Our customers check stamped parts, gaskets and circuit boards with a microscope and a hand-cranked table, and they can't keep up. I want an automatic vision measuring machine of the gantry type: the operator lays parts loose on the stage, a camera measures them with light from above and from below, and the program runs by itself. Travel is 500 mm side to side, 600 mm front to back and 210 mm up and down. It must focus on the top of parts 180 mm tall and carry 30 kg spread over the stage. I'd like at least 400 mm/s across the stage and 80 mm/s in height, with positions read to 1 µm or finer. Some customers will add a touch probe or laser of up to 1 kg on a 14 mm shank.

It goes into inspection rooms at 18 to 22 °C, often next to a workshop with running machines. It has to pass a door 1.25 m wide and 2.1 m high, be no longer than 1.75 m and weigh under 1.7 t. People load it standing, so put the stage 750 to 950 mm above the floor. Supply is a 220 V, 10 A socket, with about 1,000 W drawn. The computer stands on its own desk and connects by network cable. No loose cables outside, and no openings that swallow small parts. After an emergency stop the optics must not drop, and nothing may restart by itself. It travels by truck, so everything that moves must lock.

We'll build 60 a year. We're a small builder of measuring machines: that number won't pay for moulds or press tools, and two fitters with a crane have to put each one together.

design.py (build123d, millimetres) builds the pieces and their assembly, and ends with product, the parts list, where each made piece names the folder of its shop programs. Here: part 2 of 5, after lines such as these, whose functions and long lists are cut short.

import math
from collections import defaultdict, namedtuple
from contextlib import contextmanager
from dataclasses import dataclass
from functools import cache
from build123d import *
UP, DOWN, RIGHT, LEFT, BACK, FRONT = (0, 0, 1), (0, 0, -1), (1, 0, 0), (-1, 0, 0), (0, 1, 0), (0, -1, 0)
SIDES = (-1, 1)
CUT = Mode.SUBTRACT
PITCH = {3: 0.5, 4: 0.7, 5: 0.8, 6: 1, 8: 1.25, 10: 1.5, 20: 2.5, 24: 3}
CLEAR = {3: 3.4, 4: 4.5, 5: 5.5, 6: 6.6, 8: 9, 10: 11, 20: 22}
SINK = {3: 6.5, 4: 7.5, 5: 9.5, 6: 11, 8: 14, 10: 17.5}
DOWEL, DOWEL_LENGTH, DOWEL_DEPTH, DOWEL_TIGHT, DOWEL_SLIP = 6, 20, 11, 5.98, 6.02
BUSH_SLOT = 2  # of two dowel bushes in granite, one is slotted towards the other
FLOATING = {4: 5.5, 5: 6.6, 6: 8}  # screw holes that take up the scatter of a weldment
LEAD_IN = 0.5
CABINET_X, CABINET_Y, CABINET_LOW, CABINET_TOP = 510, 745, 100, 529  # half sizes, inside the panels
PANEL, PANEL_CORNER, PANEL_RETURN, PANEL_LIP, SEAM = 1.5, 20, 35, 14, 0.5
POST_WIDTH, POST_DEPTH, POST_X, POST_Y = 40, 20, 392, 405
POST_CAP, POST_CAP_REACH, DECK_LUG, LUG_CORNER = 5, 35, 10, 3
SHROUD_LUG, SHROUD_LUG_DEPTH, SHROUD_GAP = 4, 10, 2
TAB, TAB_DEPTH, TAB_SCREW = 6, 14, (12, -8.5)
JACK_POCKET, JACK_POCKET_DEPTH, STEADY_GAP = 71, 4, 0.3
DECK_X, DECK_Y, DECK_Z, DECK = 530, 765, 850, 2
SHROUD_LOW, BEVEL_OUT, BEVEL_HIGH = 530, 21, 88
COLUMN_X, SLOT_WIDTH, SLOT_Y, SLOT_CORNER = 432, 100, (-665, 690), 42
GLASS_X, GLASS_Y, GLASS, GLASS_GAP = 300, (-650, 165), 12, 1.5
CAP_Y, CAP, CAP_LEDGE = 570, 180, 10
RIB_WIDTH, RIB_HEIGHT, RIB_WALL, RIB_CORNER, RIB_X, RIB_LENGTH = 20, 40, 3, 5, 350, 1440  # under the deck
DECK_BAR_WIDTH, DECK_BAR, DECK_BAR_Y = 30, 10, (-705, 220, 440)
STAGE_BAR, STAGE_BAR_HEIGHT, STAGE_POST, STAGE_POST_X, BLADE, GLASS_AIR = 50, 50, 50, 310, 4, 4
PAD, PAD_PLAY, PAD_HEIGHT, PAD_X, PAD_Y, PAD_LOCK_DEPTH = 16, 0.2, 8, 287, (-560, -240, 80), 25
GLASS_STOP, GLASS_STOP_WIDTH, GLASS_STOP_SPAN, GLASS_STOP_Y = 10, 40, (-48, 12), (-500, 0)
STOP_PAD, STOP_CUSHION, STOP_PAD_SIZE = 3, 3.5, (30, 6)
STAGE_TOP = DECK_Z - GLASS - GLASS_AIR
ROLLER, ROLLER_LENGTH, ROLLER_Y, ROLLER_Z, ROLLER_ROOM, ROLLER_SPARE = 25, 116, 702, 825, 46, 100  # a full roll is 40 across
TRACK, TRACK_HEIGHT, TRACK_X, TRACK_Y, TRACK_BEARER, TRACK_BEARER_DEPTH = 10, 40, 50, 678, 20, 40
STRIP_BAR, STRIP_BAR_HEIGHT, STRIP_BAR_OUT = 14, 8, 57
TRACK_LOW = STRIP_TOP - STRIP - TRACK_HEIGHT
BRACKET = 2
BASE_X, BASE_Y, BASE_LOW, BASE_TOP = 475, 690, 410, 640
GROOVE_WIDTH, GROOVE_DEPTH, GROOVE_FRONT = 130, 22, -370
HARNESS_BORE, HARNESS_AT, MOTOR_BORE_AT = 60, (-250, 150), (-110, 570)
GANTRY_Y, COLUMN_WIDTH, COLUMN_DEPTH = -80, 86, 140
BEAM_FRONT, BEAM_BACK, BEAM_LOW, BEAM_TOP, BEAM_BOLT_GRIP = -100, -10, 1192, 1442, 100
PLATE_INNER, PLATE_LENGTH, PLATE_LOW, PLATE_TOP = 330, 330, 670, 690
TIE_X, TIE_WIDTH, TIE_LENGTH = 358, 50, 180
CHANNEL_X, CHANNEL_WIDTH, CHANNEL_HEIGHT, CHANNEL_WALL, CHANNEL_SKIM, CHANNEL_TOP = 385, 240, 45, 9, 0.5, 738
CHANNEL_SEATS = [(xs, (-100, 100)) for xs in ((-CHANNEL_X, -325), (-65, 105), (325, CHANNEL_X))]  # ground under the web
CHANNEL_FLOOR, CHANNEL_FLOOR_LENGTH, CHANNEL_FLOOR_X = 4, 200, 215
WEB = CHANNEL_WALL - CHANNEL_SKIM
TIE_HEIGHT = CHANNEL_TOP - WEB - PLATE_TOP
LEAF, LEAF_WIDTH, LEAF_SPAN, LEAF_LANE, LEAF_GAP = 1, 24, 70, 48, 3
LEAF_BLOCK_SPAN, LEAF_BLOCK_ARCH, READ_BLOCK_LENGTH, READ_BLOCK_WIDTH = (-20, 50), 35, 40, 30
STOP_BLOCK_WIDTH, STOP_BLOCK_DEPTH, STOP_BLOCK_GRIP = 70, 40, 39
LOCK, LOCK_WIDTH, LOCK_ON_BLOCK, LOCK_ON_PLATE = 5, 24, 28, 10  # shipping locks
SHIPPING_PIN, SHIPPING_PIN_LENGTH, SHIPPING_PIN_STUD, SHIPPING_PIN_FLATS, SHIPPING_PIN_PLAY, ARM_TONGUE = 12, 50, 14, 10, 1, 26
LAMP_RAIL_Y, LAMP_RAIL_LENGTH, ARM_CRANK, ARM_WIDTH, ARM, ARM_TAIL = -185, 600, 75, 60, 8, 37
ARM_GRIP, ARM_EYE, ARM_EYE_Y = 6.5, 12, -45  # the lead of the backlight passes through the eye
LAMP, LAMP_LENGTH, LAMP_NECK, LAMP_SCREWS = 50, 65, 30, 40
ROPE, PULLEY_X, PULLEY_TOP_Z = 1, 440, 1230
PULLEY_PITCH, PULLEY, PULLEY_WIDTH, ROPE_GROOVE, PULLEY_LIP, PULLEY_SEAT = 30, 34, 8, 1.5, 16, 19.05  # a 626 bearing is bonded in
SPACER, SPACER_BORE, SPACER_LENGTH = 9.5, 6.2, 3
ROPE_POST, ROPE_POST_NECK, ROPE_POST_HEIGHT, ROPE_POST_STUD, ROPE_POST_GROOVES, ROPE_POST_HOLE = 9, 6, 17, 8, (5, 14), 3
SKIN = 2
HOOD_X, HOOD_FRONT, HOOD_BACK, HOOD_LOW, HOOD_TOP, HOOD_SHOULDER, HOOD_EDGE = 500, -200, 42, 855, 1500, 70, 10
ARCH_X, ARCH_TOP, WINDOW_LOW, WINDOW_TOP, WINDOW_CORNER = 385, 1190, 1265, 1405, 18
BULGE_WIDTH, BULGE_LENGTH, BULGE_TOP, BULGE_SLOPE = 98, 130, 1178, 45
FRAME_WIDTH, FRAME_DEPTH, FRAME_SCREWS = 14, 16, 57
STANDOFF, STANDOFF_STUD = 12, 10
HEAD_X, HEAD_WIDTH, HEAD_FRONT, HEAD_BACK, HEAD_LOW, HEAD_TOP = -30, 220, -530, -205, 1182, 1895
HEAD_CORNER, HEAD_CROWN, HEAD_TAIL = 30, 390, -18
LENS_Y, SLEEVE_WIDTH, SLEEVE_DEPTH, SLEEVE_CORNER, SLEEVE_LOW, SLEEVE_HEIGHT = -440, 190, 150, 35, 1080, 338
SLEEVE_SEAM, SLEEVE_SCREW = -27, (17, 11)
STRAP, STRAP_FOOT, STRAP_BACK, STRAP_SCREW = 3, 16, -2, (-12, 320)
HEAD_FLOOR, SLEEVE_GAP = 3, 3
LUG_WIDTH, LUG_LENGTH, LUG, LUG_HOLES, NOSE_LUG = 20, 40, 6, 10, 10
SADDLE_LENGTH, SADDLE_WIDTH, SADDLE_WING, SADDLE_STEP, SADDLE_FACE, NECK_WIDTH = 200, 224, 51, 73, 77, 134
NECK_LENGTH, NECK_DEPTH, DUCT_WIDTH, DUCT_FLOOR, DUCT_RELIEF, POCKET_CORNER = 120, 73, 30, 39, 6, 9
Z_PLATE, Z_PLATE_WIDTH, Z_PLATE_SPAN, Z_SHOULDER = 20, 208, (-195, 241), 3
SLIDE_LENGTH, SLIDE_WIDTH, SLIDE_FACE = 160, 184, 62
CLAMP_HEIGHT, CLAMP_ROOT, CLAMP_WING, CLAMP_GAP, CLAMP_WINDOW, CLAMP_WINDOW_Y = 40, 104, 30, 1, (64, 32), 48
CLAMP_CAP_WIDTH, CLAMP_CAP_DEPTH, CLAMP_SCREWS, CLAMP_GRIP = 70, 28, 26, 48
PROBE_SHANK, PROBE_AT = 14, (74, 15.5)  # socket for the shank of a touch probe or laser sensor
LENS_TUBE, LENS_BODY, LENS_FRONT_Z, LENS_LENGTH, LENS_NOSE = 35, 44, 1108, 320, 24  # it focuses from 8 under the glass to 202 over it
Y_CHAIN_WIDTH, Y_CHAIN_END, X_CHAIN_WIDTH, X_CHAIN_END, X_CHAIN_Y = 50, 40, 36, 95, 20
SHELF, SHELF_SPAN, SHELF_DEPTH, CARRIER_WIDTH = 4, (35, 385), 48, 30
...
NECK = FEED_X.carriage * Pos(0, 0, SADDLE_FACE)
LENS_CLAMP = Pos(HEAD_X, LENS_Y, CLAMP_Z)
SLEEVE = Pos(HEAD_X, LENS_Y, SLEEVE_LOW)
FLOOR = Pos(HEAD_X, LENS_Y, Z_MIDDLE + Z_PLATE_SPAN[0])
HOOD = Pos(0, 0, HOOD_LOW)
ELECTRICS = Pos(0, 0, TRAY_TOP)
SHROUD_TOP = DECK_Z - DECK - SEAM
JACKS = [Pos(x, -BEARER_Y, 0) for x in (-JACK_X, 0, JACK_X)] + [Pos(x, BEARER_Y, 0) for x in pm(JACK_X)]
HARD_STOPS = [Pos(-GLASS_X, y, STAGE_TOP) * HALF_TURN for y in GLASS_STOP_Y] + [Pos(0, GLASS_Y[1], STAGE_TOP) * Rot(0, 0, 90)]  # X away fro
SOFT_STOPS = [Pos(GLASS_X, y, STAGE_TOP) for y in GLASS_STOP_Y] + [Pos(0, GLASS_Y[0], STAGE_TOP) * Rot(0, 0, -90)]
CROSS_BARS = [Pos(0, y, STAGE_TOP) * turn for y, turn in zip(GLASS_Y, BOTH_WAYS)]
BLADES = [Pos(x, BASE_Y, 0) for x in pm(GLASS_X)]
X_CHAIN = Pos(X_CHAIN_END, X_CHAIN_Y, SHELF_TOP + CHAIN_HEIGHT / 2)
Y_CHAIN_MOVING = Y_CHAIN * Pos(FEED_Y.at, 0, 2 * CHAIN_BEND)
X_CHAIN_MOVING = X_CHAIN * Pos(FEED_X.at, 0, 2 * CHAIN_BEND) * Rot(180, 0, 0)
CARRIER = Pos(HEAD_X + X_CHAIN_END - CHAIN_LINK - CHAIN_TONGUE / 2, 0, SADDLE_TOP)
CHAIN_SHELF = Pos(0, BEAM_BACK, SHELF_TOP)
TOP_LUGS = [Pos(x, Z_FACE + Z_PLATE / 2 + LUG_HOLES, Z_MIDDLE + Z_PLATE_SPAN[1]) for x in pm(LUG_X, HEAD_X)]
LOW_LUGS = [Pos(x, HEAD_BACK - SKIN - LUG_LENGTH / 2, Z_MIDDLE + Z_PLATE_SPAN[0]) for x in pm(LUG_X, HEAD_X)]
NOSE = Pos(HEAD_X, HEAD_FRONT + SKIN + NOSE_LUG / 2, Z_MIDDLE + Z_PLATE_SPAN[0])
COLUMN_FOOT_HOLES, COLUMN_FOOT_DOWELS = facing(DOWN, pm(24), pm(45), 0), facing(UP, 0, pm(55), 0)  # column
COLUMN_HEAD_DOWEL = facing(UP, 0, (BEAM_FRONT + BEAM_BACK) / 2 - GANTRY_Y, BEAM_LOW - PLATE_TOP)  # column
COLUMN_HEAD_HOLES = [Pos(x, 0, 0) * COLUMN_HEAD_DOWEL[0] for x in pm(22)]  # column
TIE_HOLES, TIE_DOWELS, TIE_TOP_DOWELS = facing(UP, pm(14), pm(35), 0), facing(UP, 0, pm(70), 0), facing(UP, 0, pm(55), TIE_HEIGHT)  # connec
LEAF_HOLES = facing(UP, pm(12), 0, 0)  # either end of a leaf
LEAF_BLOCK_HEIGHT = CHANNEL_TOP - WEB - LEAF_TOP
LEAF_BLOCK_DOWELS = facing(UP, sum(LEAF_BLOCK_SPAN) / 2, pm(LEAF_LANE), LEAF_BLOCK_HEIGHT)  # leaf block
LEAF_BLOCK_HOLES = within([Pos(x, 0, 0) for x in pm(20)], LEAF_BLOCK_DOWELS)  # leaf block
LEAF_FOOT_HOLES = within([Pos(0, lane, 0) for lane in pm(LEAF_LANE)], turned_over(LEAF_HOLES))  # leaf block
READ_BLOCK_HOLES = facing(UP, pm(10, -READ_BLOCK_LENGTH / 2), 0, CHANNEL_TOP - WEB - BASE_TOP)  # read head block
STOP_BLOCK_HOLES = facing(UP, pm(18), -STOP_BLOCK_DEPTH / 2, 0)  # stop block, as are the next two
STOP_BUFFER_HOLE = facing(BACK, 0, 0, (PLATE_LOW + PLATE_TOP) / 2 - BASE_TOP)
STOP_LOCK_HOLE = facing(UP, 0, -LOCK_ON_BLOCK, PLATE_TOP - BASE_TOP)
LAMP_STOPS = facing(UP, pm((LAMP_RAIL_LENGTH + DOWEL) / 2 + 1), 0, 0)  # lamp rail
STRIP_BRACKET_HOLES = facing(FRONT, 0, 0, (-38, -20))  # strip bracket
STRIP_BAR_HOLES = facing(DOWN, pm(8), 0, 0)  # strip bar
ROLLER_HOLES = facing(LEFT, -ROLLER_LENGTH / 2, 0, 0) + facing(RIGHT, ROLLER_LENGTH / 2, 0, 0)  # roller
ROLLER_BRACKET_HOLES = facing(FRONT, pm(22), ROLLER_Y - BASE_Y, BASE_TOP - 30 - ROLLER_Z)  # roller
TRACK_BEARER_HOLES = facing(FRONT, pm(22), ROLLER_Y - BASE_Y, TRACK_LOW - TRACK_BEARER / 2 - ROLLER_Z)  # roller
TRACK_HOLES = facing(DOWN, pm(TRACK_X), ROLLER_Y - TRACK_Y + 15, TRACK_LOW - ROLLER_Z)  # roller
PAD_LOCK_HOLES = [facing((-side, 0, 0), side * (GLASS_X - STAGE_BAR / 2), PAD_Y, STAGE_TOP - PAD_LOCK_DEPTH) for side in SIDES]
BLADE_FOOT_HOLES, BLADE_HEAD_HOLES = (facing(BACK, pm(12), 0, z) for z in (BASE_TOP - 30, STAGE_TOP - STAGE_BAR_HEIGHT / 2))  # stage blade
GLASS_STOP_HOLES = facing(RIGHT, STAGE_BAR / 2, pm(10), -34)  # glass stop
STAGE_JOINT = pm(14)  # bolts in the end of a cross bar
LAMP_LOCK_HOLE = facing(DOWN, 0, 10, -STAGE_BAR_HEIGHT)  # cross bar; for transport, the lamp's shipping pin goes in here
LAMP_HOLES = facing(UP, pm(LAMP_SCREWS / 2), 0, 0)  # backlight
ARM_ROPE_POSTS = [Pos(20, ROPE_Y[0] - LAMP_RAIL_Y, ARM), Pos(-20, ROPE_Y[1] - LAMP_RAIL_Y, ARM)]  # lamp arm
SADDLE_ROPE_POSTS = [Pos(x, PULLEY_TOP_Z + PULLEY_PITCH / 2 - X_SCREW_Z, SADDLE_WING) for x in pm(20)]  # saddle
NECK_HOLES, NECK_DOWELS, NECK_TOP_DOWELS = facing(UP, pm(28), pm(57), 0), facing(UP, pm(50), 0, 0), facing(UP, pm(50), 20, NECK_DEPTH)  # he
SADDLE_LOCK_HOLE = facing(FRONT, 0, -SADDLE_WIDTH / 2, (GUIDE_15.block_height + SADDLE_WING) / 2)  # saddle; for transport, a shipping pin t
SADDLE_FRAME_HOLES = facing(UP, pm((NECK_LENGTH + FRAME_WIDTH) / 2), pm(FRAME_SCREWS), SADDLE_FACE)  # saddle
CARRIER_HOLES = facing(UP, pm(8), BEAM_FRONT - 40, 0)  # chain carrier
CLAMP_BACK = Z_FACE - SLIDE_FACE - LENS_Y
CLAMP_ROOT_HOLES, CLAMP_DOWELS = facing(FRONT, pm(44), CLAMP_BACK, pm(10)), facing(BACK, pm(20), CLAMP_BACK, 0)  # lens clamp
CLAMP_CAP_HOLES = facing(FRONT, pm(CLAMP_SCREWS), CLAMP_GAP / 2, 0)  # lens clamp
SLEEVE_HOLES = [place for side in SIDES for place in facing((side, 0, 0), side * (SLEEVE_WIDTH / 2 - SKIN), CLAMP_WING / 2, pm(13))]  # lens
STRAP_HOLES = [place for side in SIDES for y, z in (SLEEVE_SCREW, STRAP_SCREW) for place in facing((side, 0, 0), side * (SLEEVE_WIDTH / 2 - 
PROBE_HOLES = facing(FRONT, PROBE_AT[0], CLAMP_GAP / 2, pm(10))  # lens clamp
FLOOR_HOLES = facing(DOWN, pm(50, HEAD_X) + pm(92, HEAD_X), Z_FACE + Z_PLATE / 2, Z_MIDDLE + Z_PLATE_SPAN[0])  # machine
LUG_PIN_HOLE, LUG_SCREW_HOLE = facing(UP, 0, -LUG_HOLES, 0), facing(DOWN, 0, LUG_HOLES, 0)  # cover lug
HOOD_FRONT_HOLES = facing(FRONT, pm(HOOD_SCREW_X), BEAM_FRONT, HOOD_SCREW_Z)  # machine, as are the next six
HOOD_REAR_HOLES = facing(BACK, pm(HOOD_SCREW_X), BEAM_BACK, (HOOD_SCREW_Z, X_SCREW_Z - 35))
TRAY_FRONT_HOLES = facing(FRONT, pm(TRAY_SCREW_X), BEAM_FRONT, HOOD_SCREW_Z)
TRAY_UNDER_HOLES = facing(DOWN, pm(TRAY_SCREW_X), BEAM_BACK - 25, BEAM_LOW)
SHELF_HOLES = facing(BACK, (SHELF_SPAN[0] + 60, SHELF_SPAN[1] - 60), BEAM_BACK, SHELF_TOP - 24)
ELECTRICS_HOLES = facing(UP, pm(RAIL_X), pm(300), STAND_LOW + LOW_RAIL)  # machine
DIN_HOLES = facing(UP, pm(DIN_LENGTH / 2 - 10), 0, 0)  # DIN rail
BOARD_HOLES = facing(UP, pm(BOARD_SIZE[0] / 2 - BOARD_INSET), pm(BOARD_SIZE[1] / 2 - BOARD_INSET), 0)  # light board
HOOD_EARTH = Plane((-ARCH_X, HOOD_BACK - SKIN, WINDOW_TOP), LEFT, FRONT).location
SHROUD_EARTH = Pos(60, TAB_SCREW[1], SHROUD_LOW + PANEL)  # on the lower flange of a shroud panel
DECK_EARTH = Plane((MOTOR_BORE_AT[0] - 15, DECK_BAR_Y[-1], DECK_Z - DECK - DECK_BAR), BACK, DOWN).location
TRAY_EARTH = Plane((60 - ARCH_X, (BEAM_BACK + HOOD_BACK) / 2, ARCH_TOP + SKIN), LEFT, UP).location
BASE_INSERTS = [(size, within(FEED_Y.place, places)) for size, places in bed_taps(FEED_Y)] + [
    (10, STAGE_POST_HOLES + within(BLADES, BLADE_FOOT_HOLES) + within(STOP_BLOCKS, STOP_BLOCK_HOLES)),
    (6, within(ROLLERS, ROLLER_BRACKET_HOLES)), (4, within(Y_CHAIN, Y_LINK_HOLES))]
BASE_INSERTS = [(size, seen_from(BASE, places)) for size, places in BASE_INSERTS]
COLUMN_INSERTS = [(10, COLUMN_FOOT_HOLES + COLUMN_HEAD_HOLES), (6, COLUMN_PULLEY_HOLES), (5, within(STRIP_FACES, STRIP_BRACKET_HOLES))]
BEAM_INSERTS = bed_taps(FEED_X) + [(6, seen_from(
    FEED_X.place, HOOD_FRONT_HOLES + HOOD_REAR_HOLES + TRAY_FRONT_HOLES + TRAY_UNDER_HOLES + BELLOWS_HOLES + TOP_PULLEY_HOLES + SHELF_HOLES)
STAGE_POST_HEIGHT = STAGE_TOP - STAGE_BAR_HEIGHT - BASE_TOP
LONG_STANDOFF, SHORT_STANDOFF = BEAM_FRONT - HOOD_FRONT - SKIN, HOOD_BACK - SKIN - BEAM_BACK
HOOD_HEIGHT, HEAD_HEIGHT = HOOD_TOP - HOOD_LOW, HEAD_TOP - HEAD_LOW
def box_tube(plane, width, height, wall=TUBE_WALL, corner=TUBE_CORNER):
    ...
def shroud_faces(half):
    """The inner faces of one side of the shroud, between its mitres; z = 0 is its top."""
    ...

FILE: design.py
def shroud_panel(half, post):
    with BuildPart() as panel:
        thicken(shroud_faces(half), PANEL)
        with BuildSketch():
            with Locations(*[(x, POST_DEPTH - 2) for x in pm(post, POST_CAP_REACH)]):  # round the deck lugs
                RectangleRounded(POST_WIDTH + 10, 2 * POST_DEPTH, LUG_CORNER)
            with Locations(*[(x, SHROUD_LUG_DEPTH / 2) for x in pm(post, -POST_CAP_REACH)]):  # windows for the shroud lugs
                RectangleRounded(POST_WIDTH + 4, SHROUD_LUG_DEPTH + 1, LUG_CORNER)
        extrude(amount=-PANEL, mode=CUT)
        drill(facing(DOWN, pm(post, TAB_SCREW[0]), TAB_SCREW[1], SHROUD_LOW - SHROUD_TOP), FLOATING[5], PANEL)
        drill([Pos(0, 0, -SHROUD_TOP) * SHROUD_EARTH], CLEAR[4], PANEL)
    return panel.part


def make_shroud_end():
    return shroud_panel(CABINET_X, POST_X)


def make_shroud_side():
    return shroud_panel(CABINET_Y, POST_Y)


def make_deck():
    with BuildPart() as deck:
        with BuildSketch():
            RectangleRounded(2 * DECK_X, 2 * DECK_Y, 2)
            with Locations((0, sum(GLASS_Y) / 2)):
                RectangleRounded(2 * (GLASS_X + GLASS_GAP), GLASS_Y[1] - GLASS_Y[0] + 2 * GLASS_GAP, 2, mode=CUT)
            with Locations(*[(x, sum(SLOT_Y) / 2) for x in pm(COLUMN_X)]):
                RectangleRounded(SLOT_WIDTH, SLOT_Y[1] - SLOT_Y[0], SLOT_CORNER, mode=CUT)
            with Locations((0, CAP_Y)):
                Circle(CAP / 2 + SEAM, mode=CUT)
        extrude(amount=DECK)
    return deck.part


def make_deck_rib():
    with BuildPart() as rib:
        extrude(box_tube(Plane.XZ, RIB_WIDTH, RIB_HEIGHT, RIB_WALL, RIB_CORNER), RIB_LENGTH / 2, both=True)
    return rib.part


def make_deck_bar():
    with BuildPart() as bar:
        slab(pm(RIB_X - RIB_WIDTH / 2), pm(DECK_BAR_WIDTH / 2), pm(DECK_BAR / 2))
        drill([Pos(DECK_EARTH.position.X, 0, DECK_BAR / 2)], 4, DECK_BAR)
    return bar.part


def make_access_cap():
    """Lies loose over the Y motor and is lifted with a magnet."""
    with BuildPart() as cap:
        barrel(CAP, (0, DECK))
    return cap.part


def make_cap_ledge():
    with BuildPart() as ledge:
        barrel(CAP + 3 * CAP_LEDGE, (-DECK, 0))
        barrel(CAP - 2 * CAP_LEDGE, (-DECK, 0), mode=CUT)
    return ledge.part


def make_roller_bracket():
    half, back, low = ROLLER_LENGTH / 2 + BRACKET, ROLLER_Y - BASE_Y, BASE_TOP - 60 - ROLLER_Z
    with BuildPart() as bracket:
        extrude(folded(Plane.XY.offset(low), [(half, -12), (half, back), (-half, back), (-half, -12)], BRACKET, 2 * BRACKET), 10 - low, UP)
        slab(pm(half), (back - 3 * BRACKET, back), (-ROLLER_ROOM / 2, 10), CUT)
        bolt_holes(ROLLER_HOLES + TRACK_BEARER_HOLES, 5, BRACKET)
        bolt_holes(ROLLER_BRACKET_HOLES, 6, BRACKET)
    return bracket.part


def make_track_bearer():
    back, top = ROLLER_Y - BASE_Y, TRACK_LOW - ROLLER_Z
    with BuildPart() as bearer:
        slab(pm(ROLLER_LENGTH / 2), (back, back + TRACK_BEARER_DEPTH), (top - TRACK_BEARER, top))
        tap(TRACK_BEARER_HOLES, 5)
        bolt_holes(TRACK_HOLES, 5, TRACK_BEARER)
    return bearer.part


def make_strip_track():  # an edge of the slot strips slides on it
    with BuildPart() as track:
        slab(pm(TRACK / 2), pm(TRACK_Y), (0, TRACK_HEIGHT))
        tap(facing(DOWN, 0, pm(ROLLER_Y - TRACK_HOLES[0].position.Y), 0), 5)
    return track.part


def make_strip_bracket():
    with BuildPart() as bracket:
        extrude(folded(Plane.YZ, [(0, -48), (0, 0), (-STRIP_BAR_OUT - STRIP_BAR / 2, 0)], BRACKET, 2 * BRACKET), 15, both=True)
        bolt_holes(STRIP_BRACKET_HOLES, 5, BRACKET)
        bolt_holes(within(Pos(0, -STRIP_BAR_OUT, 0), STRIP_BAR_HOLES), 4, BRACKET)
    return bracket.part


# ---------------------------------------------------------------- stage


def make_stage_post():
    with BuildPart() as post:
        barrel(STAGE_POST, (0, STAGE_POST_HEIGHT))
        chamfer(rims(post, STAGE_POST), LEAD_IN)
        tap(facing(UP, 0, 0, STAGE_POST_HEIGHT) + facing(DOWN, 0, 0, 0), 10)
    return post.part


def stage_side_bar(side):
    frame = Pos(side * GLASS_X, 0, STAGE_TOP)
    pads = facing(UP, side * (PAD_X - GLASS_X), PAD_Y, 0)
    with BuildPart() as bar:
        slab(pm(STAGE_BAR / 2), (GLASS_Y[0] - STAGE_BAR / 2, BASE_Y), (-STAGE_BAR_HEIGHT, 0))
        bolt_holes(facing(UP, side * (STAGE_POST_X - GLASS_X), GLASS_Y[0], -STAGE_BAR_HEIGHT), 10, STAGE_BAR_HEIGHT)
        tap(seen_from(frame, within(BLADES[side > 0], BLADE_HEAD_HOLES)), 10)
        drill(facing(RIGHT, STAGE_BAR / 2, [y + step for y in GLASS_Y for step in STAGE_JOINT], -STAGE_BAR_HEIGHT / 2), CLEAR[8], STAGE_BAR)
        tap(seen_from(frame, within((SOFT_STOPS if side > 0 else HARD_STOPS)[:2], GLASS_STOP_HOLES)), 6)
        drill(pads, 8, STAGE_BAR_HEIGHT)
        drill(pads, PAD, PAD_HEIGHT)
        with Locations(*raised(pads, -PAD_HEIGHT)):  # the drill's point
            Cone(0, PAD / 2, PAD / 2 / math.tan(math.radians(59)), align=(Align.CENTER, Align.CENTER, Align.MAX), mode=CUT)
        drill(seen_from(frame, PAD_LOCK_HOLES[side > 0]), 4, PAD_X - GLASS_X + STAGE_BAR / 2)
    return bar.part


def make_left_stage_bar():
    return stage_side_bar(-1)


def make_right_stage_bar():
    return stage_side_bar(1)


def make_stage_cross_bar():
    half = GLASS_X - STAGE_BAR / 2
    with BuildPart() as bar:
        slab(pm(half), pm(STAGE_BAR / 2), (-STAGE_BAR_HEIGHT, 0))
        tap(within(BOTH_WAYS, facing(RIGHT, half, STAGE_JOINT, -STAGE_BAR_HEIGHT / 2)), 8)
        tap(seen_from(CROSS_BARS[0], within(SOFT_STOPS[2], GLASS_STOP_HOLES)), 6)
        tap(LAMP_LOCK_HOLE, 8)
    return bar.part


def make_stage_blade():
    """Carries the rear end of a stage bar, and bends as the bar grows with heat."""
    with BuildPart() as blade:
        slab(pm(STAGE_BAR / 2), (0, BLADE), (BASE_TOP - 50, STAGE_TOP))
        fillet(blade.edges().filter_by(Axis.Y), LUG_CORNER)
        bolt_holes(BLADE_FOOT_HOLES + BLADE_HEAD_HOLES, 10, BLADE)
    return blade.part


def threaded_stem(size, length):
    """A stud under z = 0, with its relief and its chamfer."""
    root, relief = size / 2 - 0.7 * PITCH[size], 2 * PITCH[size]
    with BuildSketch(Plane.XZ) as section:
        Polygon((0, 0), (0, -length), (root, -length), (size / 2, size / 2 - root - length), (size / 2, -relief), (root, -relief), (root, 0), align=None)
    return section.sketch


def make_glass_pad():
    """Stands on a set screw, which levels the glass from underneath and is locked from the side."""
    with BuildPart() as pad:
        barrel(PAD - PAD_PLAY, (-PAD_HEIGHT, 0))
        chamfer(rims(pad, PAD - PAD_PLAY), LEAD_IN)
    return pad.part


def make_glass_stop():
    """Three stops locate the glass. The three opposite are slackened to let it in, and then press it home through rubber."""
    with BuildPart() as stop:
        slab((STAGE_BAR / 2, STAGE_BAR / 2 + GLASS_STOP), pm(GLASS_STOP_WIDTH / 2), GLASS_STOP_SPAN)
        slab((STOP_PAD, STAGE_BAR / 2), pm(GLASS_STOP_WIDTH / 2), (1, GLASS_STOP_SPAN[1]))
        bolt_holes(GLASS_STOP_HOLES, 6, GLASS_STOP)
    return stop.part


# ---------------------------------------------------------------- seats and fittings of the three feeds


def seat_body(feed, span):
    slab(span, pm(feed.height), pm(feed.height))
    slab(span, pm(feed.width / 2), (-feed.height, SEAT_FOOT - feed.height))


def make_motor_seat(feed):
    """Bearing bore, ring thread and motor pilot lie in line and open to one side."""
    length, ring_end = feed.seat_length, feed.bearings_end + RING_LENGTH
    with BuildPart() as seat:
        seat_body(feed, (0, length))
        barrel(feed.fixed.outside - 5, (0, SEAT_SHOULDER), RIGHT, CUT)
        barrel(feed.fixed.outside, (SEAT_SHOULDER, feed.bearings_end), RIGHT, CUT)
        barrel(feed.ring_thread, (feed.bearings_end, ring_end), RIGHT, CUT)
        barrel(feed.servo.pilot, (ring_end, length), RIGHT, CUT)
        chamfer([rims(seat, d, Axis.X)[-1] for d in (feed.fixed.outside, feed.servo.pilot)], LEAD_IN)
        hubs = pm((feed.coupling.length - feed.coupling.grip) / 2, feed.bearings_end + LOCK_THREAD + feed.coupling.length / 2)
        drill(facing(UP, hubs, 0, feed.height), 14, feed.height)  # the key reaches the coupling's screws
        tap(bolt_circle(feed.servo.circle, length), feed.servo.bolt)
        if feed.buffer_sides:
            tap(buffer_holes(feed, LEFT), feed.buffer.thread)
        bolt_holes(motor_seat_holes(feed), feed.bolt, SEAT_FOOT)
    return seat.part


def make_end_seat(feed):
    with BuildPart() as seat:
        seat_body(feed, (-END_SEAT, 0))
        barrel(feed.floating.outside, (-END_SEAT, 0), RIGHT, CUT)
        chamfer(rims(seat, feed.floating.outside, Axis.X)[-1], LEAD_IN)
        if feed.buffer_sides:
            tap(buffer_holes(feed, RIGHT), feed.buffer.thread)
        bolt_holes(end_seat_holes(feed), feed.bolt, SEAT_FOOT)
    return seat.part


def make_nut_seat(feed):
    """Is screwed under its carriage; that of the gantry has two wings for the drive leaves instead."""
    low, top = 3 - feed.height, feed.nut_top - feed.height
    with BuildPart() as seat:
        if feed is FEED_Y:
            slab(pm(NUT_SEAT / 2), pm(LEAF_LANE - LEAF_WIDTH / 2 - LEAF_GAP), (low, top))
            slab(pm(NUT_SEAT / 2), pm(LEAF_LANE + LEAF_WIDTH / 2), (low, -LEAF / 2))
            tap(within(LEAF_LANES, LEAF_HOLES), 6)
        else:
            slab(pm(NUT_SEAT / 2), pm(feed.width / 2), (low, top))
            tap(nut_seat_holes(0, top), 5)
        barrel(feed.nut.body, pm(NUT_SEAT / 2), RIGHT, CUT)
        chamfer(rims(seat, feed.nut.body, Axis.X)[-1], LEAD_IN)
        tap(bolt_circle(feed.nut.circle, NUT_SEAT / 2), feed.nut.bolt)
    return seat.part


def make_bearing_ring(feed):
    """Screws into the motor seat and preloads the outer rings."""
    with BuildPart() as ring:
        barrel(feed.fixed.outside - 1, (0, RING_NOSE))
        barrel(feed.ring_thread, (RING_NOSE, RING_LENGTH))
        chamfer(rims(ring, feed.ring_thread)[0], 0.7 * RING_PITCH)
        barrel(feed.ring_bore, (0, RING_LENGTH), mode=CUT)
        drill(facing(UP, pm(feed.ring_bore / 2 + 2.2), 0, RING_LENGTH), RING_PIN, 4)  # for a pin spanner
    return ring.part


def make_limit_flag():
    corners = [(ANGLE_FOOT[1], -FLAG_DROP), (ANGLE_FOOT[1], 0), (ANGLE_FOOT[0], 0)]
    with BuildPart() as flag:
        extrude(folded(Plane.YZ, corners, ANGLE, 2 * ANGLE), ANGLE_LENGTH / 2, both=True)
        bolt_holes(ANGLE_HOLES, 3, ANGLE)
    return flag.part


def make_read_head_bracket():
    low = READ_GAP + READ_HEAD[2]
    corners = [(-READ_INSET - READ_HEAD[0] / 2, low), (ANGLE, low), (ANGLE, READ_BRACKET_HEIGHT)]
    with BuildPart() as bracket:
        extrude(folded(across(0), corners, ANGLE, 2 * ANGLE), READ_BRACKET_WIDTH / 2, both=True)
        bolt_holes(READ_HEAD_HOLES, 3, ANGLE)
        with BuildSketch(Plane.YZ), Locations(*[(y, READ_BRACKET_SCREW_Z) for y in pm(READ_BRACKET_SCREWS)]):
            SlotCenterToCenter(2, CLEAR[3], rotation=90)  # sets the gap over the scale
        extrude(amount=ANGLE, mode=CUT)
    return bracket.part


# ---------------------------------------------------------------- gantry


def make_column_plate():
    thickness, carriage = PLATE_TOP - PLATE_LOW, COLUMN_PLATES[1].inverse() * FEED_Y.carriage
    with BuildPart() as plate:
        slab((PLATE_INNER - COLUMN_X, COLUMN_WIDTH / 2), pm(PLATE_LENGTH / 2), (-thickness, 0))
        fillet(plate.edges().filter_by(Axis.Z), 5)
        bolt_holes(within(within(carriage, block_places(FEED_Y)[:2]), block_holes(GUIDE_20)), 5, thickness, grip=14.5)
        bolt_holes(COLUMN_FOOT_HOLES, 10, thickness, grip=9.5)
        drill(within(TIE, TIE_HOLES), 8, thickness)
        drill(within(TIE, TIE_DOWELS) + COLUMN_FOOT_DOWELS, DOWEL_TIGHT, DOWEL_DEPTH)
        drill(facing(UP, 0, pm(PLATE_LENGTH / 2 - LOCK_ON_PLATE), 0), 8, thickness)  # for the shipping lock
        tap(within(carriage * flag_place(FEED_Y), ANGLE_HOLES), 3)
    return plate.part


def make_connecting_block():
    with BuildPart() as block:
        slab(pm(TIE_WIDTH / 2), pm(TIE_LENGTH / 2), (0, TIE_HEIGHT))
        bolt_holes(TIE_HOLES, 8, TIE_HEIGHT)
        drill(turned_over(TIE_DOWELS), DOWEL_SLIP, DOWEL_DEPTH)
        drill(TIE_TOP_DOWELS, DOWEL_TIGHT, DOWEL_DEPTH)
    return block.part


def make_lower_beam():
    """The blocks under the web and the lamp rail on it sit on ground faces."""
    ties = within(COLUMN_PLATES, [TIE])

    def through_web(places, d):
        drill([Pos(place.position.X, place.position.Y - GANTRY_Y) for place in places], d, CHANNEL_WALL)

    with BuildPart() as beam:
        slab(pm(CHANNEL_X), pm(CHANNEL_WIDTH / 2), (-CHANNEL_HEIGHT, 0))
        slab(pm(CHANNEL_X), pm(CHANNEL_WIDTH / 2 - CHANNEL_WALL), (-CHANNEL_HEIGHT, -CHANNEL_WALL), CUT)
        for seat in CHANNEL_SEATS:
            slab(*seat, (-CHANNEL_WALL, -WEB), CUT)
        slab(*LAMP_RAIL_SEAT, (-CHANNEL_SKIM, 0), CUT)
        through_web(within(ties, TIE_HOLES), CLEAR[8])
        through_web(within(ties, TIE_TOP_DOWELS) + within(LEAF_BLOCK, LEAF_BLOCK_DOWELS), DOWEL_SLIP)
        through_web(within(LEAF_BLOCK, LEAF_BLOCK_HOLES) + within(READ_BLOCK, READ_BLOCK_HOLES), CLEAR[6])
        through_web(within(within(Y_NUT, LEAF_LANES), LEAF_HOLES), SINK[8])  # the screws of the nut seat pass here
        through_web(within(LAMP_RAIL, rail_holes(GUIDE_LAMP, LAMP_RAIL_LENGTH)), 3)
        through_web(within(LAMP_RAIL, LAMP_STOPS), DOWEL_TIGHT)
        through_web(within(Y_CHAIN_MOVING, Y_LINK_HOLES), 4)
    return beam.part


def make_beam_floor():
    """Closes the channel to a box, so that the thrust of the screw doesn't twist it."""
    with BuildPart() as floor:
        slab(pm(CHANNEL_FLOOR_LENGTH / 2), pm(CHANNEL_WIDTH / 2 - CHANNEL_WALL), (0, CHANNEL_FLOOR))
    return floor.part


def make_drive_leaf():
    with BuildPart() as leaf:
        slab((-NUT_SEAT / 2, LEAF_SPAN + NUT_SEAT / 2), pm(LEAF_WIDTH / 2), (0, LEAF))
        fillet(leaf.edges().filter_by(Axis.Z), 3)
        bolt_holes(within([Pos(), Pos(LEAF_SPAN, 0, 0)], LEAF_HOLES), 6, LEAF)
    return leaf.part


def make_leaf_block():
    """Straddles the screw and its motor seat, and takes a leaf under each leg."""
    with BuildPart() as block:
        slab(LEAF_BLOCK_SPAN, pm(LEAF_LANE + LEAF_WIDTH / 2), (0, LEAF_BLOCK_HEIGHT))
        slab(LEAF_BLOCK_SPAN, pm(LEAF_BLOCK_ARCH), (0, LEAF_BLOCK_ARCH), CUT)
        tap(LEAF_BLOCK_HOLES + LEAF_FOOT_HOLES, 6)
        drill(LEAF_BLOCK_DOWELS, DOWEL_TIGHT, DOWEL_DEPTH)
    return block.part


def make_read_head_block():
    with BuildPart() as block:
        slab((-READ_BLOCK_LENGTH, 0), pm(READ_BLOCK_WIDTH / 2), (PLATE_LOW - BASE_TOP, CHANNEL_TOP - WEB - BASE_TOP))
        tap(READ_BLOCK_HOLES, 6)
        tap(READ_BRACKET_HOLES, 3)
    return block.part


def make_stop_block():
    """Its buffer meets the column plate, so that a crash doesn't pass through the ball screw."""
    height = PLATE_TOP - BASE_TOP
    with BuildPart() as block:
        slab(pm(STOP_BLOCK_WIDTH / 2), (-STOP_BLOCK_DEPTH, 0), (0, height))
        bolt_holes(STOP_BLOCK_HOLES, 10, height, grip=STOP_BLOCK_GRIP)
        tap(STOP_BUFFER_HOLE, GANTRY_BUFFER.thread)
        tap(STOP_LOCK_HOLE, 8)
    return block.part


def make_shipping_lock():
    """Is parked on a front stop block. For transport it is swung round and screwed to the column plate."""
    reach = LOCK_ON_BLOCK + GANTRY_BUFFER.length + LOCK_ON_PLATE
    with BuildPart() as lock:
        with BuildSketch(), Locations((0, -reach / 2)):
            SlotCenterToCenter(reach, LOCK_WIDTH, rotation=90)
        extrude(amount=LOCK)
        bolt_holes(facing(UP, 0, (0, -reach), 0), 8, LOCK)
    return lock.part


def make_shipping_pin():
    """Is parked on a rear stop block. For transport one holds the saddle in the beam tray, the other the lamp arm under the stage."""
    with BuildPart() as pin:
        barrel(SHIPPING_PIN, (0, SHIPPING_PIN_LENGTH))
        revolve(threaded_stem(8, SHIPPING_PIN_STUD), Axis.Z)
        for side in SIDES:  # spanner flats
            slab((side * SHIPPING_PIN_FLATS / 2, side * SHIPPING_PIN), pm(SHIPPING_PIN), (SHIPPING_PIN_LENGTH - 10, SHIPPING_PIN_LENGTH), CUT)
    return pin.part


def make_lamp_arm():
    lamp_x, lamp_y, half = LAMP_SEAT.position.X, LAMP_SEAT.position.Y, ARM_WIDTH / 2
    pin_y = (CROSS_BARS[0] * LAMP_LOCK_HOLE[0]).position.Y - FEED_Y.span[0] - LAMP_RAIL_Y  # with the gantry at its front buffers
    with BuildPart() as arm:
        with BuildSketch() as outline:
            Polygon((half, ARM_TAIL), (-half, ARM_TAIL), (-half, lamp_y + half), (lamp_x - half, lamp_y + half),
                    (lamp_x - half, lamp_y - half), (half, lamp_y - half), align=None)
            fillet(outline.vertices(), POCKET_CORNER)
            with Locations((lamp_x, pin_y - SHIPPING_PIN)):  # a tongue, notched for the shipping pin
                Rectangle(ARM_TONGUE, lamp_y - pin_y, align=(Align.CENTER, Align.MIN))
            rows = outline.vertices().group_by(Axis.Y)
            fillet([*rows[0], *rows[1].sort_by(Axis.X)[1:3]], LUG_CORNER)
            with Locations((lamp_x, pin_y - SHIPPING_PIN)):
                SlotOverall(3.5 * SHIPPING_PIN, SHIPPING_PIN + SHIPPING_PIN_PLAY, rotation=90, mode=CUT)
        extrude(amount=ARM)
        drill(raised([LAMP_SEAT], ARM), LAMP_NECK, ARM)
        chamfer(rims(arm, LAMP_NECK)[0], LEAD_IN)
        drill(facing(UP, 0, ARM_EYE_Y, ARM), ARM_EYE, ARM)
        chamfer(rims(arm, ARM_EYE), LEAD_IN)
        bolt_holes(within(LAMP_SEAT, LAMP_HOLES), 3, ARM)
        bolt_holes(raised(block_holes(GUIDE_LAMP), -GUIDE_LAMP.block_height), 3, ARM, grip=ARM_GRIP)
        drill(ARM_ROPE_POSTS, 6, ARM)
    return arm.part


def rope_groove(root, z):
    """Section of a round-bottomed groove."""
    with BuildSketch(Plane.XZ) as section, Locations((root / 2, z)):
        SlotOverall(4 * ROPE_GROOVE, ROPE_GROOVE, align=(Align.MIN, Align.CENTER))
    return section.sketch


def make_rope_pulley():
    with BuildPart() as pulley:
        barrel(PULLEY, pm(PULLEY_WIDTH / 2))
        revolve(rope_groove(PULLEY_PITCH - ROPE, 0), Axis.Z, mode=CUT)
        barrel(PULLEY_LIP, pm(PULLEY_WIDTH / 2), mode=CUT)
        barrel(PULLEY_SEAT, (-PULLEY_BEARING.width / 2, PULLEY_WIDTH / 2), mode=CUT)
        chamfer(rims(pulley, PULLEY_SEAT)[-1], LEAD_IN)
    return pulley.part


def make_pulley_spacer():
    with BuildPart() as spacer:
        barrel(SPACER, (0, SPACER_LENGTH))
        barrel(SPACER_BORE, (0, SPACER_LENGTH), mode=CUT)
    return spacer.part


def make_rope_post():
    """The crimped eye of a rope, or that of the spring, lies in one of its grooves."""
    with BuildPart() as post:
        barrel(ROPE_POST, (0, ROPE_POST_HEIGHT))
        revolve(threaded_stem(6, ROPE_POST_STUD), Axis.Z)
        for z in ROPE_POST_GROOVES:
            revolve(rope_groove(ROPE_POST_NECK, z), Axis.Z, mode=CUT)
        drill(facing(RIGHT, ROPE_POST / 2, 0, sum(ROPE_POST_GROOVES) / 2), ROPE_POST_HOLE, ROPE_POST)  # for a tommy bar
    return post.part


def make_standoff(length):
    with BuildPart() as standoff:
        barrel(STANDOFF, (0, length))
        revolve(threaded_stem(6, STANDOFF_STUD), Axis.Z)
        tap(facing(UP, 0, 0, length), 6)
        drill(facing(RIGHT, STANDOFF / 2, 0, length / 2), CLEAR[4], STANDOFF)  # for a tommy bar
    return standoff.part

def make_chain_shelf():
    with BuildPart() as shelf:
        extrude(folded(Plane.YZ.offset(SHELF_SPAN[0]), [(SHELF_DEPTH, 0), (0, 0), (0, -36)], SHELF, 2 * SHELF), SHELF_SPAN[1] - SHELF_SPAN[0], RIGHT)
        bolt_holes(seen_from(CHAIN_SHELF, SHELF_HOLES), 6, SHELF)
        drill(seen_from(CHAIN_SHELF, within(X_CHAIN, X_LINK_HOLES)), 4, SHELF)
    return shelf.part


def make_chain_carrier():
    with BuildPart() as carrier:
        slab(pm(CARRIER_WIDTH / 2), (BEAM_FRONT - SADDLE_WING, X_CHAIN_Y + 17), (0, SHELF))
        fillet(carrier.edges().filter_by(Axis.Z), 3)
        bolt_holes(CARRIER_HOLES, 4, SHELF)
        drill(seen_from(CARRIER, within(X_CHAIN_MOVING, X_DRIVER_HOLES)), 4, SHELF)
    return carrier.part


# ---------------------------------------------------------------- gantry covers


def hood_plate(y, opening_top, opening_corner, screws):
    with BuildPart() as plate:
        with BuildSketch(across(y)) as outline:
            Rectangle(2 * (HOOD_X - HOOD_EDGE), HOOD_HEIGHT - HOOD_EDGE, align=(Align.CENTER, Align.MIN))
            fillet(outline.vertices().group_by(Axis.Y)[-1], HOOD_SHOULDER - HOOD_EDGE)
            RectangleRounded(2 * ARCH_X, 2 * (opening_top - HOOD_LOW), opening_corner, mode=CUT)
            with Locations(*[(screw.position.X, screw.position.Z - HOOD_LOW) for screw in screws]):
                Circle(FLOATING[6] / 2, mode=CUT)
        extrude(amount=SKIN)
    return plate.part


def make_hood_front():
    return hood_plate(HOOD_FRONT + SKIN, WINDOW_TOP, WINDOW_CORNER, HOOD_FRONT_HOLES)


def make_hood_rear():
    with BuildPart() as plate:
        add(hood_plate(HOOD_BACK, ARCH_TOP, SKIN, HOOD_REAR_HOLES))
        drill(seen_from(HOOD, [HOOD_EARTH]), CLEAR[4], SKIN)
    return plate.part


def make_hood_band():
    corners = [(HOOD_X, 0), (HOOD_X, HOOD_HEIGHT), (-HOOD_X, HOOD_HEIGHT), (-HOOD_X, 0)]
    with BuildPart() as band:
        extrude(folded(across(HOOD_FRONT + HOOD_EDGE), corners, SKIN, HOOD_SHOULDER), HOOD_BACK - HOOD_FRONT - 2 * HOOD_EDGE, BACK)
    return band.part


def make_hood_edge():
    """A quarter-round extrusion blends the band into the front or rear plate."""
    x, z = HOOD_X - HOOD_EDGE, HOOD_HEIGHT - HOOD_EDGE
    with BuildPart() as edge:
        with BuildLine(Plane.XZ):
            FilletPolyline((x, 0), (x, z), (-x, z), (-x, 0), radius=HOOD_SHOULDER - HOOD_EDGE)
        with BuildSketch(), Locations((x, 0)):
            Circle(HOOD_EDGE)
            Circle(HOOD_EDGE - SKIN, mode=CUT)
            Rectangle(HOOD_EDGE, HOOD_EDGE, align=(Align.MIN, Align.MAX), mode=Mode.INTERSECT)
        sweep()
    return edge.part


BULGE_ROOF = Plane.XY.offset(BULGE_TOP - HOOD_LOW - SKIN).rotated((BULGE_SLOPE, 0, 0))


@cache
def bulge_body():
    """The outer shape of a column's bulge under its lid, from the hood's face toward -y."""
    with BuildPart() as body:
        with BuildSketch():
            SlotOverall(2 * BULGE_LENGTH, BULGE_WIDTH, rotation=90)
        extrude(amount=BULGE_TOP - HOOD_LOW)
        split(bisect_by=Plane.XZ)
        split(bisect_by=BULGE_ROOF, keep=Keep.BOTTOM)
    return body.part


def make_bulge_wall():
    with BuildPart() as wall:
        thicken(bulge_body().faces().filter_by(lambda face: abs(face.normal_at().Z) < 0.1 and face.normal_at().Y < 0.9), -SKIN)
    return wall.part


def make_bulge_lid():
    """Lies flat here; it is welded on at the bulge's slope."""
    stretch, half = 1 / math.cos(math.radians(BULGE_SLOPE)), BULGE_WIDTH / 2
    straight = (BULGE_LENGTH - half) * stretch
    with BuildPart() as lid:
        with BuildSketch():
            Rectangle(BULGE_WIDTH, straight, align=(Align.CENTER, Align.MAX))
            with Locations((0, -straight)):
                Ellipse(half, half * stretch)
        extrude(amount=SKIN)
    return lid.part


def make_beam_tray():
    """The strip under the bellows, folded back under the beam."""
    corners = [(HOOD_FRONT, WINDOW_LOW - ARCH_TOP), (HOOD_FRONT, 0), (HOOD_BACK - SKIN - SEAM, 0)]
    with BuildPart() as tray:
        extrude(folded(Plane.YZ, corners, SKIN, 2 * SKIN), ARCH_X - SEAM, both=True)
        bolt_holes(seen_from(Pos(0, 0, ARCH_TOP), raised(TRAY_FRONT_HOLES, LONG_STANDOFF) + TRAY_UNDER_HOLES), 6, SKIN)
        drill([Pos(0, 0, -ARCH_TOP) * TRAY_EARTH], CLEAR[4], SKIN)
        drill([Pos(0, (FEED_X.place * SADDLE_LOCK_HOLE[0]).position.Y, SKIN)], SHIPPING_PIN + SHIPPING_PIN_PLAY, SKIN)  # for the saddle's shipping pin
    return tray.part


def make_column_liner():
    with BuildPart() as liner:
        slab(pm(SKIN / 2), (HOOD_FRONT + SKIN + SEAM, HOOD_BACK - SKIN - SEAM), (0, BEAM_LOW - HOOD_LOW))
    return liner.part


# ---------------------------------------------------------------- saddle and head


def carriage_holes(feed, face, block_face):
    """What every carriage has: the channel over the screw, and the holes for blocks, nut seat, read head and flag."""
    under = feed.guide.block_height
    slab(pm(feed.travel), pm(feed.width / 2 + 2), (under, feed.nut_top), CUT)
    bolt_holes(within(block_places(feed), block_holes(feed.guide)), 4, block_face - under, grip=15.5)
    bolt_holes(nut_seat_holes(feed.nut_shift, feed.nut_top), 5, face - feed.nut_top, grip=5.5)
    tap(within(flag_place(feed), ANGLE_HOLES) + within(read_place(feed), READ_BRACKET_HOLES), 3)


def cable_duct(z):
    with BuildSketch(Plane.XY.offset(z)) as duct, Locations((0, DUCT_FLOOR)):
        RectangleRounded(DUCT_WIDTH, NECK_WIDTH / 2, POCKET_CORNER, align=(Align.CENTER, Align.MIN))
    return duct.sketch


def make_saddle():
    with BuildPart() as saddle:
        slab(pm(SADDLE_LENGTH / 2), pm(SADDLE_WIDTH / 2), (GUIDE_15.block_height, SADDLE_WING))
        slab(pm(SADDLE_LENGTH / 2), pm(NECK_WIDTH / 2), (SADDLE_WING, SADDLE_STEP))  # the pleats pass over its ends
        slab(pm(NECK_LENGTH / 2 + FRAME_WIDTH), pm(NECK_WIDTH / 2), (SADDLE_STEP, SADDLE_FACE))
        extrude(cable_duct(SADDLE_FACE), -DUCT_RELIEF, mode=CUT)
        carriage_holes(FEED_X, SADDLE_FACE, SADDLE_WING)
        tap(raised(NECK_HOLES, SADDLE_FACE), 8)
        drill(raised(NECK_DOWELS, SADDLE_FACE), DOWEL_TIGHT, DOWEL_DEPTH)
        tap(SADDLE_FRAME_HOLES + SADDLE_ROPE_POSTS, 6)
        tap(SADDLE_LOCK_HOLE, 8)
        tap(seen_from(FEED_X.carriage, within(CARRIER, CARRIER_HOLES)), 4)
    return saddle.part


def make_head_spacer():
    """Carries the Z plate out through the bellows window."""
    with BuildPart() as spacer:
        with BuildSketch():
            Rectangle(NECK_LENGTH, NECK_WIDTH)
            with Locations((0, -8)):
                RectangleRounded(80, 72, 15, mode=CUT)
        extrude(amount=NECK_DEPTH)
        extrude(cable_duct(0), NECK_DEPTH, mode=CUT)
        bolt_holes(NECK_HOLES, 8, NECK_DEPTH)
        drill(turned_over(NECK_DOWELS), DOWEL_SLIP, DOWEL_DEPTH)
        drill(NECK_TOP_DOWELS, DOWEL_TIGHT, DOWEL_DEPTH)
    return spacer.part


def make_z_plate():
    neck = FEED_Z.place.inverse() * NECK
    with BuildPart() as plate:
        slab(Z_PLATE_SPAN, pm(Z_PLATE_WIDTH / 2), (-Z_PLATE, 0))
        slab(Z_PLATE_SPAN, (FEED_Z.gauge + GUIDE_15.width / 2, Z_PLATE_WIDTH / 2), (0, Z_SHOULDER))  # the master rail lies against it
        for size, places in bed_taps(FEED_Z):
            tap(places, size)
        bolt_holes(within(neck, raised(NECK_HOLES, NECK_DEPTH)), 8, Z_PLATE, grip=11)
        drill(turned_over(within(neck, NECK_TOP_DOWELS)), DOWEL_SLIP, DOWEL_DEPTH)
        drill(seen_from(FEED_Z.place, within(TOP_LUGS, LUG_PIN_HOLE)), DOWEL_TIGHT, DOWEL_DEPTH)
        tap(seen_from(FEED_Z.place, FLOOR_HOLES), 5)
    return plate.part


def make_z_slide():
    clamp = FEED_Z.carriage.inverse() * LENS_CLAMP
    with BuildPart() as slide:
        slab(pm(SLIDE_LENGTH / 2), pm(SLIDE_WIDTH / 2), (GUIDE_15.block_height, SLIDE_FACE))
        carriage_holes(FEED_Z, SLIDE_FACE, SLIDE_FACE)
        tap(within(clamp, CLAMP_ROOT_HOLES), 6)
        drill(turned_over(within(clamp, CLAMP_DOWELS)), DOWEL_SLIP, SLIDE_FACE - FEED_Z.nut_top)
    return slide.part


def make_lens_clamp():
    with BuildPart() as clamp:
        with BuildSketch() as outline:
            with Locations((0, CLAMP_GAP / 2)):
                Rectangle(SLEEVE_WIDTH - 2 * SKIN, CLAMP_WING, align=(Align.CENTER, Align.MIN))
                Rectangle(CLAMP_ROOT, CLAMP_BACK - CLAMP_GAP / 2, align=(Align.CENTER, Align.MIN))
            fillet(outline.vertices().group_by(Axis.Y)[1].sort_by(Axis.X)[1:3], POCKET_CORNER)
            Circle(LENS_TUBE / 2, mode=CUT)
            with Locations((0, CLAMP_WINDOW_Y)):  # way for the zoom and ring light cables
                RectangleRounded(*CLAMP_WINDOW, POCKET_CORNER, mode=CUT)
        extrude(amount=CLAMP_HEIGHT / 2, both=True)
        drill([Pos(*PROBE_AT, CLAMP_HEIGHT / 2)], PROBE_SHANK, CLAMP_HEIGHT)
        chamfer(rims(clamp, PROBE_SHANK)[0], LEAD_IN)
        drill(PROBE_HOLES, 4, PROBE_AT[1])
        bolt_holes(CLAMP_ROOT_HOLES, 6, CLAMP_BACK - CLAMP_GAP / 2, grip=CLAMP_GRIP)
        drill(CLAMP_DOWELS, DOWEL_TIGHT, DOWEL_DEPTH)
        tap(CLAMP_CAP_HOLES, 5)
        drill(SLEEVE_HOLES, 4, 10)
    return clamp.part


def make_clamp_cap():
    with BuildPart() as cap:
        slab(pm(CLAMP_CAP_WIDTH / 2), (-CLAMP_CAP_DEPTH, -CLAMP_GAP / 2), pm(CLAMP_HEIGHT / 2))
        barrel(LENS_TUBE, pm(CLAMP_HEIGHT / 2), mode=CUT)
        bolt_holes(CLAMP_CAP_HOLES, 5, CLAMP_CAP_DEPTH + CLAMP_GAP / 2, grip=20)
    return cap.part


def sleeve_shell(way):
    """The rear (1) or the front (-1) shell of the sleeve; they meet in a seam on each side."""
    x, y, seam = way * SLEEVE_WIDTH / 2, way * SLEEVE_DEPTH / 2, SLEEVE_SEAM + way * SEAM
    extrude(folded(Plane.XY, [(x, seam), (x, y), (-x, y), (-x, seam)], SKIN, SLEEVE_CORNER), SLEEVE_HEIGHT, UP)


def make_optics_sleeve():
    with BuildPart() as sleeve:
        sleeve_shell(1)
        slab(pm(CLAMP_ROOT / 2 + 1), (0, SLEEVE_DEPTH), (CLAMP_Z - CLAMP_HEIGHT / 2 - 1 - SLEEVE_LOW, SLEEVE_HEIGHT), CUT)
        bolt_holes(seen_from(SLEEVE, within(LENS_CLAMP, SLEEVE_HOLES)), 4, SKIN)
        bolt_holes(STRAP_HOLES, 3, SKIN)
    return sleeve.part


def make_sleeve_front():
    with BuildPart() as front:
        sleeve_shell(-1)
    return front.part


def make_sleeve_strap():  # lies behind the seam
    front, (screw_y, screw_z) = SLEEVE_CORNER - SLEEVE_DEPTH / 2, SLEEVE_SCREW
    low, high = pm(STRAP_FOOT / 2, screw_z)
    with BuildPart() as strap:
        slab(pm(STRAP / 2), (front, STRAP_BACK), (low, SLEEVE_HEIGHT - low))
        slab(pm(STRAP / 2), (front, screw_y + STRAP_FOOT / 2), (low, high))
        fillet(strap.edges().filter_by(Axis.X), LUG_CORNER)
        drill([place for y, z in (SLEEVE_SCREW, STRAP_SCREW) for place in facing(RIGHT, STRAP / 2, y, z)], 3, STRAP)
    return strap.part


def make_head_floor():
    half = HEAD_WIDTH / 2 - SKIN - SEAM
    with BuildPart() as floor:
        slab(pm(half), (HEAD_FRONT + SKIN + SEAM - LENS_Y, HEAD_BACK - LENS_Y), (-HEAD_FLOOR, 0))
        fillet(floor.edges().filter_by(Axis.Z).group_by(Axis.Y)[0], HEAD_CORNER - SKIN - SEAM)
        with BuildSketch():
            RectangleRounded(SLEEVE_WIDTH + 2 * SLEEVE_GAP, SLEEVE_DEPTH + 2 * SLEEVE_GAP, SLEEVE_CORNER + SLEEVE_GAP)
        extrude(amount=-HEAD_FLOOR, mode=CUT)
        bolt_holes(seen_from(FLOOR, FLOOR_HOLES), 5, HEAD_FLOOR)
        bolt_holes(seen_from(FLOOR, within(LOW_LUGS, LUG_SCREW_HOLE)), 4, HEAD_FLOOR)
        drill(seen_from(FLOOR, [NOSE]), CLEAR[3], HEAD_FLOOR)
    return floor.part


def head_profile(inset):
    """The head cover from the side, that far under its roof."""
    with BuildSketch(Plane.YZ) as profile:
        with BuildLine():
            crown = CenterArc((HEAD_TAIL - HEAD_CROWN, HEAD_HEIGHT - HEAD_CROWN), HEAD_CROWN - inset, 0, 90)
            Polyline(crown @ 1, (HEAD_FRONT, HEAD_HEIGHT - inset), (HEAD_FRONT, 0), (HEAD_BACK, 0), (HEAD_BACK, HEAD_HEIGHT - HEAD_CROWN), crown @ 0)
        make_face()
    return profile.sketch


def make_head_cover():
    half = HEAD_WIDTH / 2
    with BuildPart() as cover:
        extrude(folded(Plane.XY, [(-half, 0), (-half, HEAD_FRONT), (half, HEAD_FRONT), (half, 0)], SKIN, HEAD_CORNER), HEAD_HEIGHT, UP)
        extrude(head_profile(SKIN), HEAD_WIDTH, both=True, mode=Mode.INTERSECT)
    return cover.part


def make_head_roof():
    with BuildPart() as roof:
        extrude(head_profile(0), HEAD_WIDTH / 2, both=True)
        extrude(head_profile(SKIN), HEAD_WIDTH, both=True, mode=CUT)
        fillet(roof.edges().filter_by(Axis.Z).group_by(Axis.Y)[0], HEAD_CORNER)
    return roof.part


def make_cover_lug():
    with BuildPart() as lug:
        slab(pm(LUG_WIDTH / 2), pm(LUG_LENGTH / 2), (0, LUG))
        bolt_holes(LUG_PIN_HOLE, DOWEL, LUG)
        drill(LUG_SCREW_HOLE, 4, LUG)
    return lug.part


def make_nose_lug():
    with BuildPart() as lug:
        slab(pm(LUG_LENGTH), pm(NOSE_LUG / 2), (0, LUG))
        barrel(3, (0, LUG), mode=CUT)
    return lug.part


# ---------------------------------------------------------------- electrics that are made


def make_electrical_plate():
    with BuildPart() as plate:
        slab(pm(TRAY_X), pm(TRAY_Y), (-TRAY, 0))
        fillet(plate.edges().filter_by(Axis.Z), 5)
        drill(seen_from(ELECTRICS, raised(ELECTRICS_HOLES, TRAY)), FLOATING[4], TRAY)
        for unit in PLATE_UNITS.values():
            drill(within(Pos(*unit.at), unit_holes(unit)), 4, TRAY)
        drill(within(Pos(*DIN_AT), DIN_HOLES) + [Pos(*EARTH_AT)], 4, TRAY)
        drill(within(Pos(*BOARD_AT), BOARD_HOLES), 3, TRAY)
    return plate.part


def make_light_board():
    with BuildPart() as board:
        slab(pm(BOARD_SIZE[0] / 2), pm(BOARD_SIZE[1] / 2), (0, BOARD))
        drill(raised(BOARD_HOLES, BOARD), 3.2, BOARD)
    return board.part


# ---------------------------------------------------------------- bought: stone and glass


@cache
def make_granite_base():
    with BuildPart() as base:
        slab(pm(BASE_X), pm(BASE_Y), (BASE_LOW - BASE_TOP, 0))
        slab(pm(GROOVE_WIDTH / 2), (GROOVE_FRONT, BASE_Y), (-GROOVE_DEPTH, 0), CUT)
        drill([Pos(*HARNESS_AT), Pos(*MOTOR_BORE_AT)], HARNESS_BORE, BASE_TOP - BASE_LOW)
        fillet(rims(base, HARNESS_BORE), 5)
        drill(turned_over(raised(JACKS, BASE_LOW - BASE_TOP)), JACK_POCKET, JACK_POCKET_DEPTH)  # the jack pads keep the stone from sliding
        for size, places in BASE_INSERTS:
            tap(places, size)
    return base.part


@cache
def make_granite_column():
    hole, slot = turned_over(COLUMN_FOOT_DOWELS)
    with BuildPart() as column:
        slab(pm(COLUMN_WIDTH / 2), pm(COLUMN_DEPTH / 2), (0, BEAM_LOW - PLATE_TOP))
        drill([hole], DOWEL_SLIP, DOWEL_DEPTH)  # a round and a slotted bush square the column on its plate
        with BuildSketch(), Locations(slot.position):
            SlotCenterToCenter(BUSH_SLOT, DOWEL_SLIP, rotation=90)
        extrude(amount=DOWEL_DEPTH, mode=CUT)
        drill(COLUMN_HEAD_DOWEL, DOWEL_TIGHT, DOWEL_DEPTH)
        for size, places in COLUMN_INSERTS:
            tap(places, size)
    return column.part


@cache
def make_granite_beam():
    hole, slot = turned_over(seen_from(FEED_X.place, within(COLUMNS, COLUMN_HEAD_DOWEL)))
    with BuildPart() as beam:
        slab(pm(BASE_X), (BEAM_LOW - X_SCREW_Z, BEAM_TOP - X_SCREW_Z), (BEAM_FRONT - BEAM_BACK, 0))
        bolt_holes(seen_from(FEED_X.place, within(COLUMNS, COLUMN_HEAD_HOLES)), 10, BEAM_TOP - BEAM_LOW, grip=BEAM_BOLT_GRIP)
        drill([hole], DOWEL_SLIP, DOWEL_DEPTH)  # a round and a slotted bush square the beam on the columns
        with BuildSketch(Plane(slot.position, RIGHT, FRONT)):
            SlotCenterToCenter(BUSH_SLOT, DOWEL_SLIP)
        extrude(amount=-DOWEL_DEPTH, mode=CUT)
        for size, places in BEAM_INSERTS:
            tap(places, size)
    return beam.part


def make_stage_glass():
    with BuildPart() as glass:
        slab(pm(GLASS_X), GLASS_Y, (-GLASS, 0))
        chamfer(glass.edges(), 1)
    return glass.part


# ---------------------------------------------------------------- bought: motion parts


def rail_section(guide, play=0):
    with BuildSketch(Plane.YZ) as section:
        Rectangle(guide.width + 2 * play, guide.height + play, align=(Align.CENTER, Align.MIN))
        with Locations(*[(x, 0.7 * guide.height) for x in pm(guide.width / 2)]):
            Circle(1.6 - play, mode=CUT)  # ball tracks
    return section.sketch


def make_guide_rail(guide, length):
    with BuildPart() as rail:
        extrude(rail_section(guide), length / 2, both=True)
        bolt_holes(rail_holes(guide, length), guide.bolt, guide.height, grip=guide.web)
    return rail.part


def make_guide_block(guide):
    half, steel = guide.block_length / 2, guide.along / 2 + 7
    with BuildPart() as block:
        slab(pm(steel), pm(guide.block_width / 2), (4, guide.block_height))
        slab(pm(half), pm(guide.block_width / 2 - 0.5), (4, guide.block_height - 1))  # end caps with wipers
        extrude(rail_section(guide, play=0.02), half, both=True, mode=CUT)
        drill(block_holes(guide), guide.bolt, guide.tap + 1)
        drill(facing(RIGHT, half, 0, (guide.height + guide.block_height - 1) / 2), 2.5, 4)  # grease port
    return block.part


def make_ball_screw(feed):
    shoulder, thread_end = feed.reach + SEAT_SHOULDER, feed.reach + feed.bearings_end + LOCK_THREAD
    clip = feed.tail - feed.floating.width
    with BuildPart() as screw:
        barrel(feed.screw, (feed.tail, shoulder), RIGHT)
        barrel(feed.fixed.bore, (shoulder, thread_end), RIGHT)
        barrel(feed.coupling.bore, (thread_end, thread_end + feed.coupling.grip), RIGHT)
        barrel(feed.floating.bore, (clip, feed.tail), RIGHT)
        barrel(feed.floating.bore - 0.6, (clip - 1.1, clip), RIGHT)
        barrel(feed.floating.bore, (clip - 4, clip - 1.1), RIGHT)
        ends = screw.edges().filter_by(GeomType.CIRCLE).sort_by(Axis.X)
        chamfer([ends[0], ends[-1]], LEAD_IN)
        with BuildSketch(Plane.YZ.offset(clip - 4)):  # a key holds the screw while its lock nut is tightened
            RegularPolygon(TAIL_KEY / 2, 6, major_radius=False)
        extrude(amount=1.5 * TAIL_KEY, mode=CUT)
    return screw.part


def make_ball_nut(feed):
    nut = feed.nut
    with BuildPart() as body:
        barrel(nut.flange, (0, NUT_FLANGE), RIGHT)
        slab((0, NUT_FLANGE), pm(nut.flange), pm(nut.flats / 2), Mode.INTERSECT)
        barrel(nut.body - 0.04, (NUT_FLANGE - nut.length, 0), RIGHT)
        barrel(feed.screw + 0.04, (NUT_FLANGE - nut.length, NUT_FLANGE), RIGHT, CUT)
        bolt_holes(bolt_circle(nut.circle, 0), nut.bolt, NUT_FLANGE)
    return body.part


def race(bearing):
    """The diameter at which the two rings of a bearing are drawn to meet."""
    return bearing.bore + 0.32 * (bearing.outside - bearing.bore)


def make_inner_ring(bearing):
    with BuildPart() as ring:
        barrel(race(bearing), (0, bearing.width))
        barrel(race(bearing) + 1, pm(bearing.width / 4, bearing.width / 2))  # the row of balls
        barrel(bearing.bore, (0, bearing.width), mode=CUT)
    return ring.part
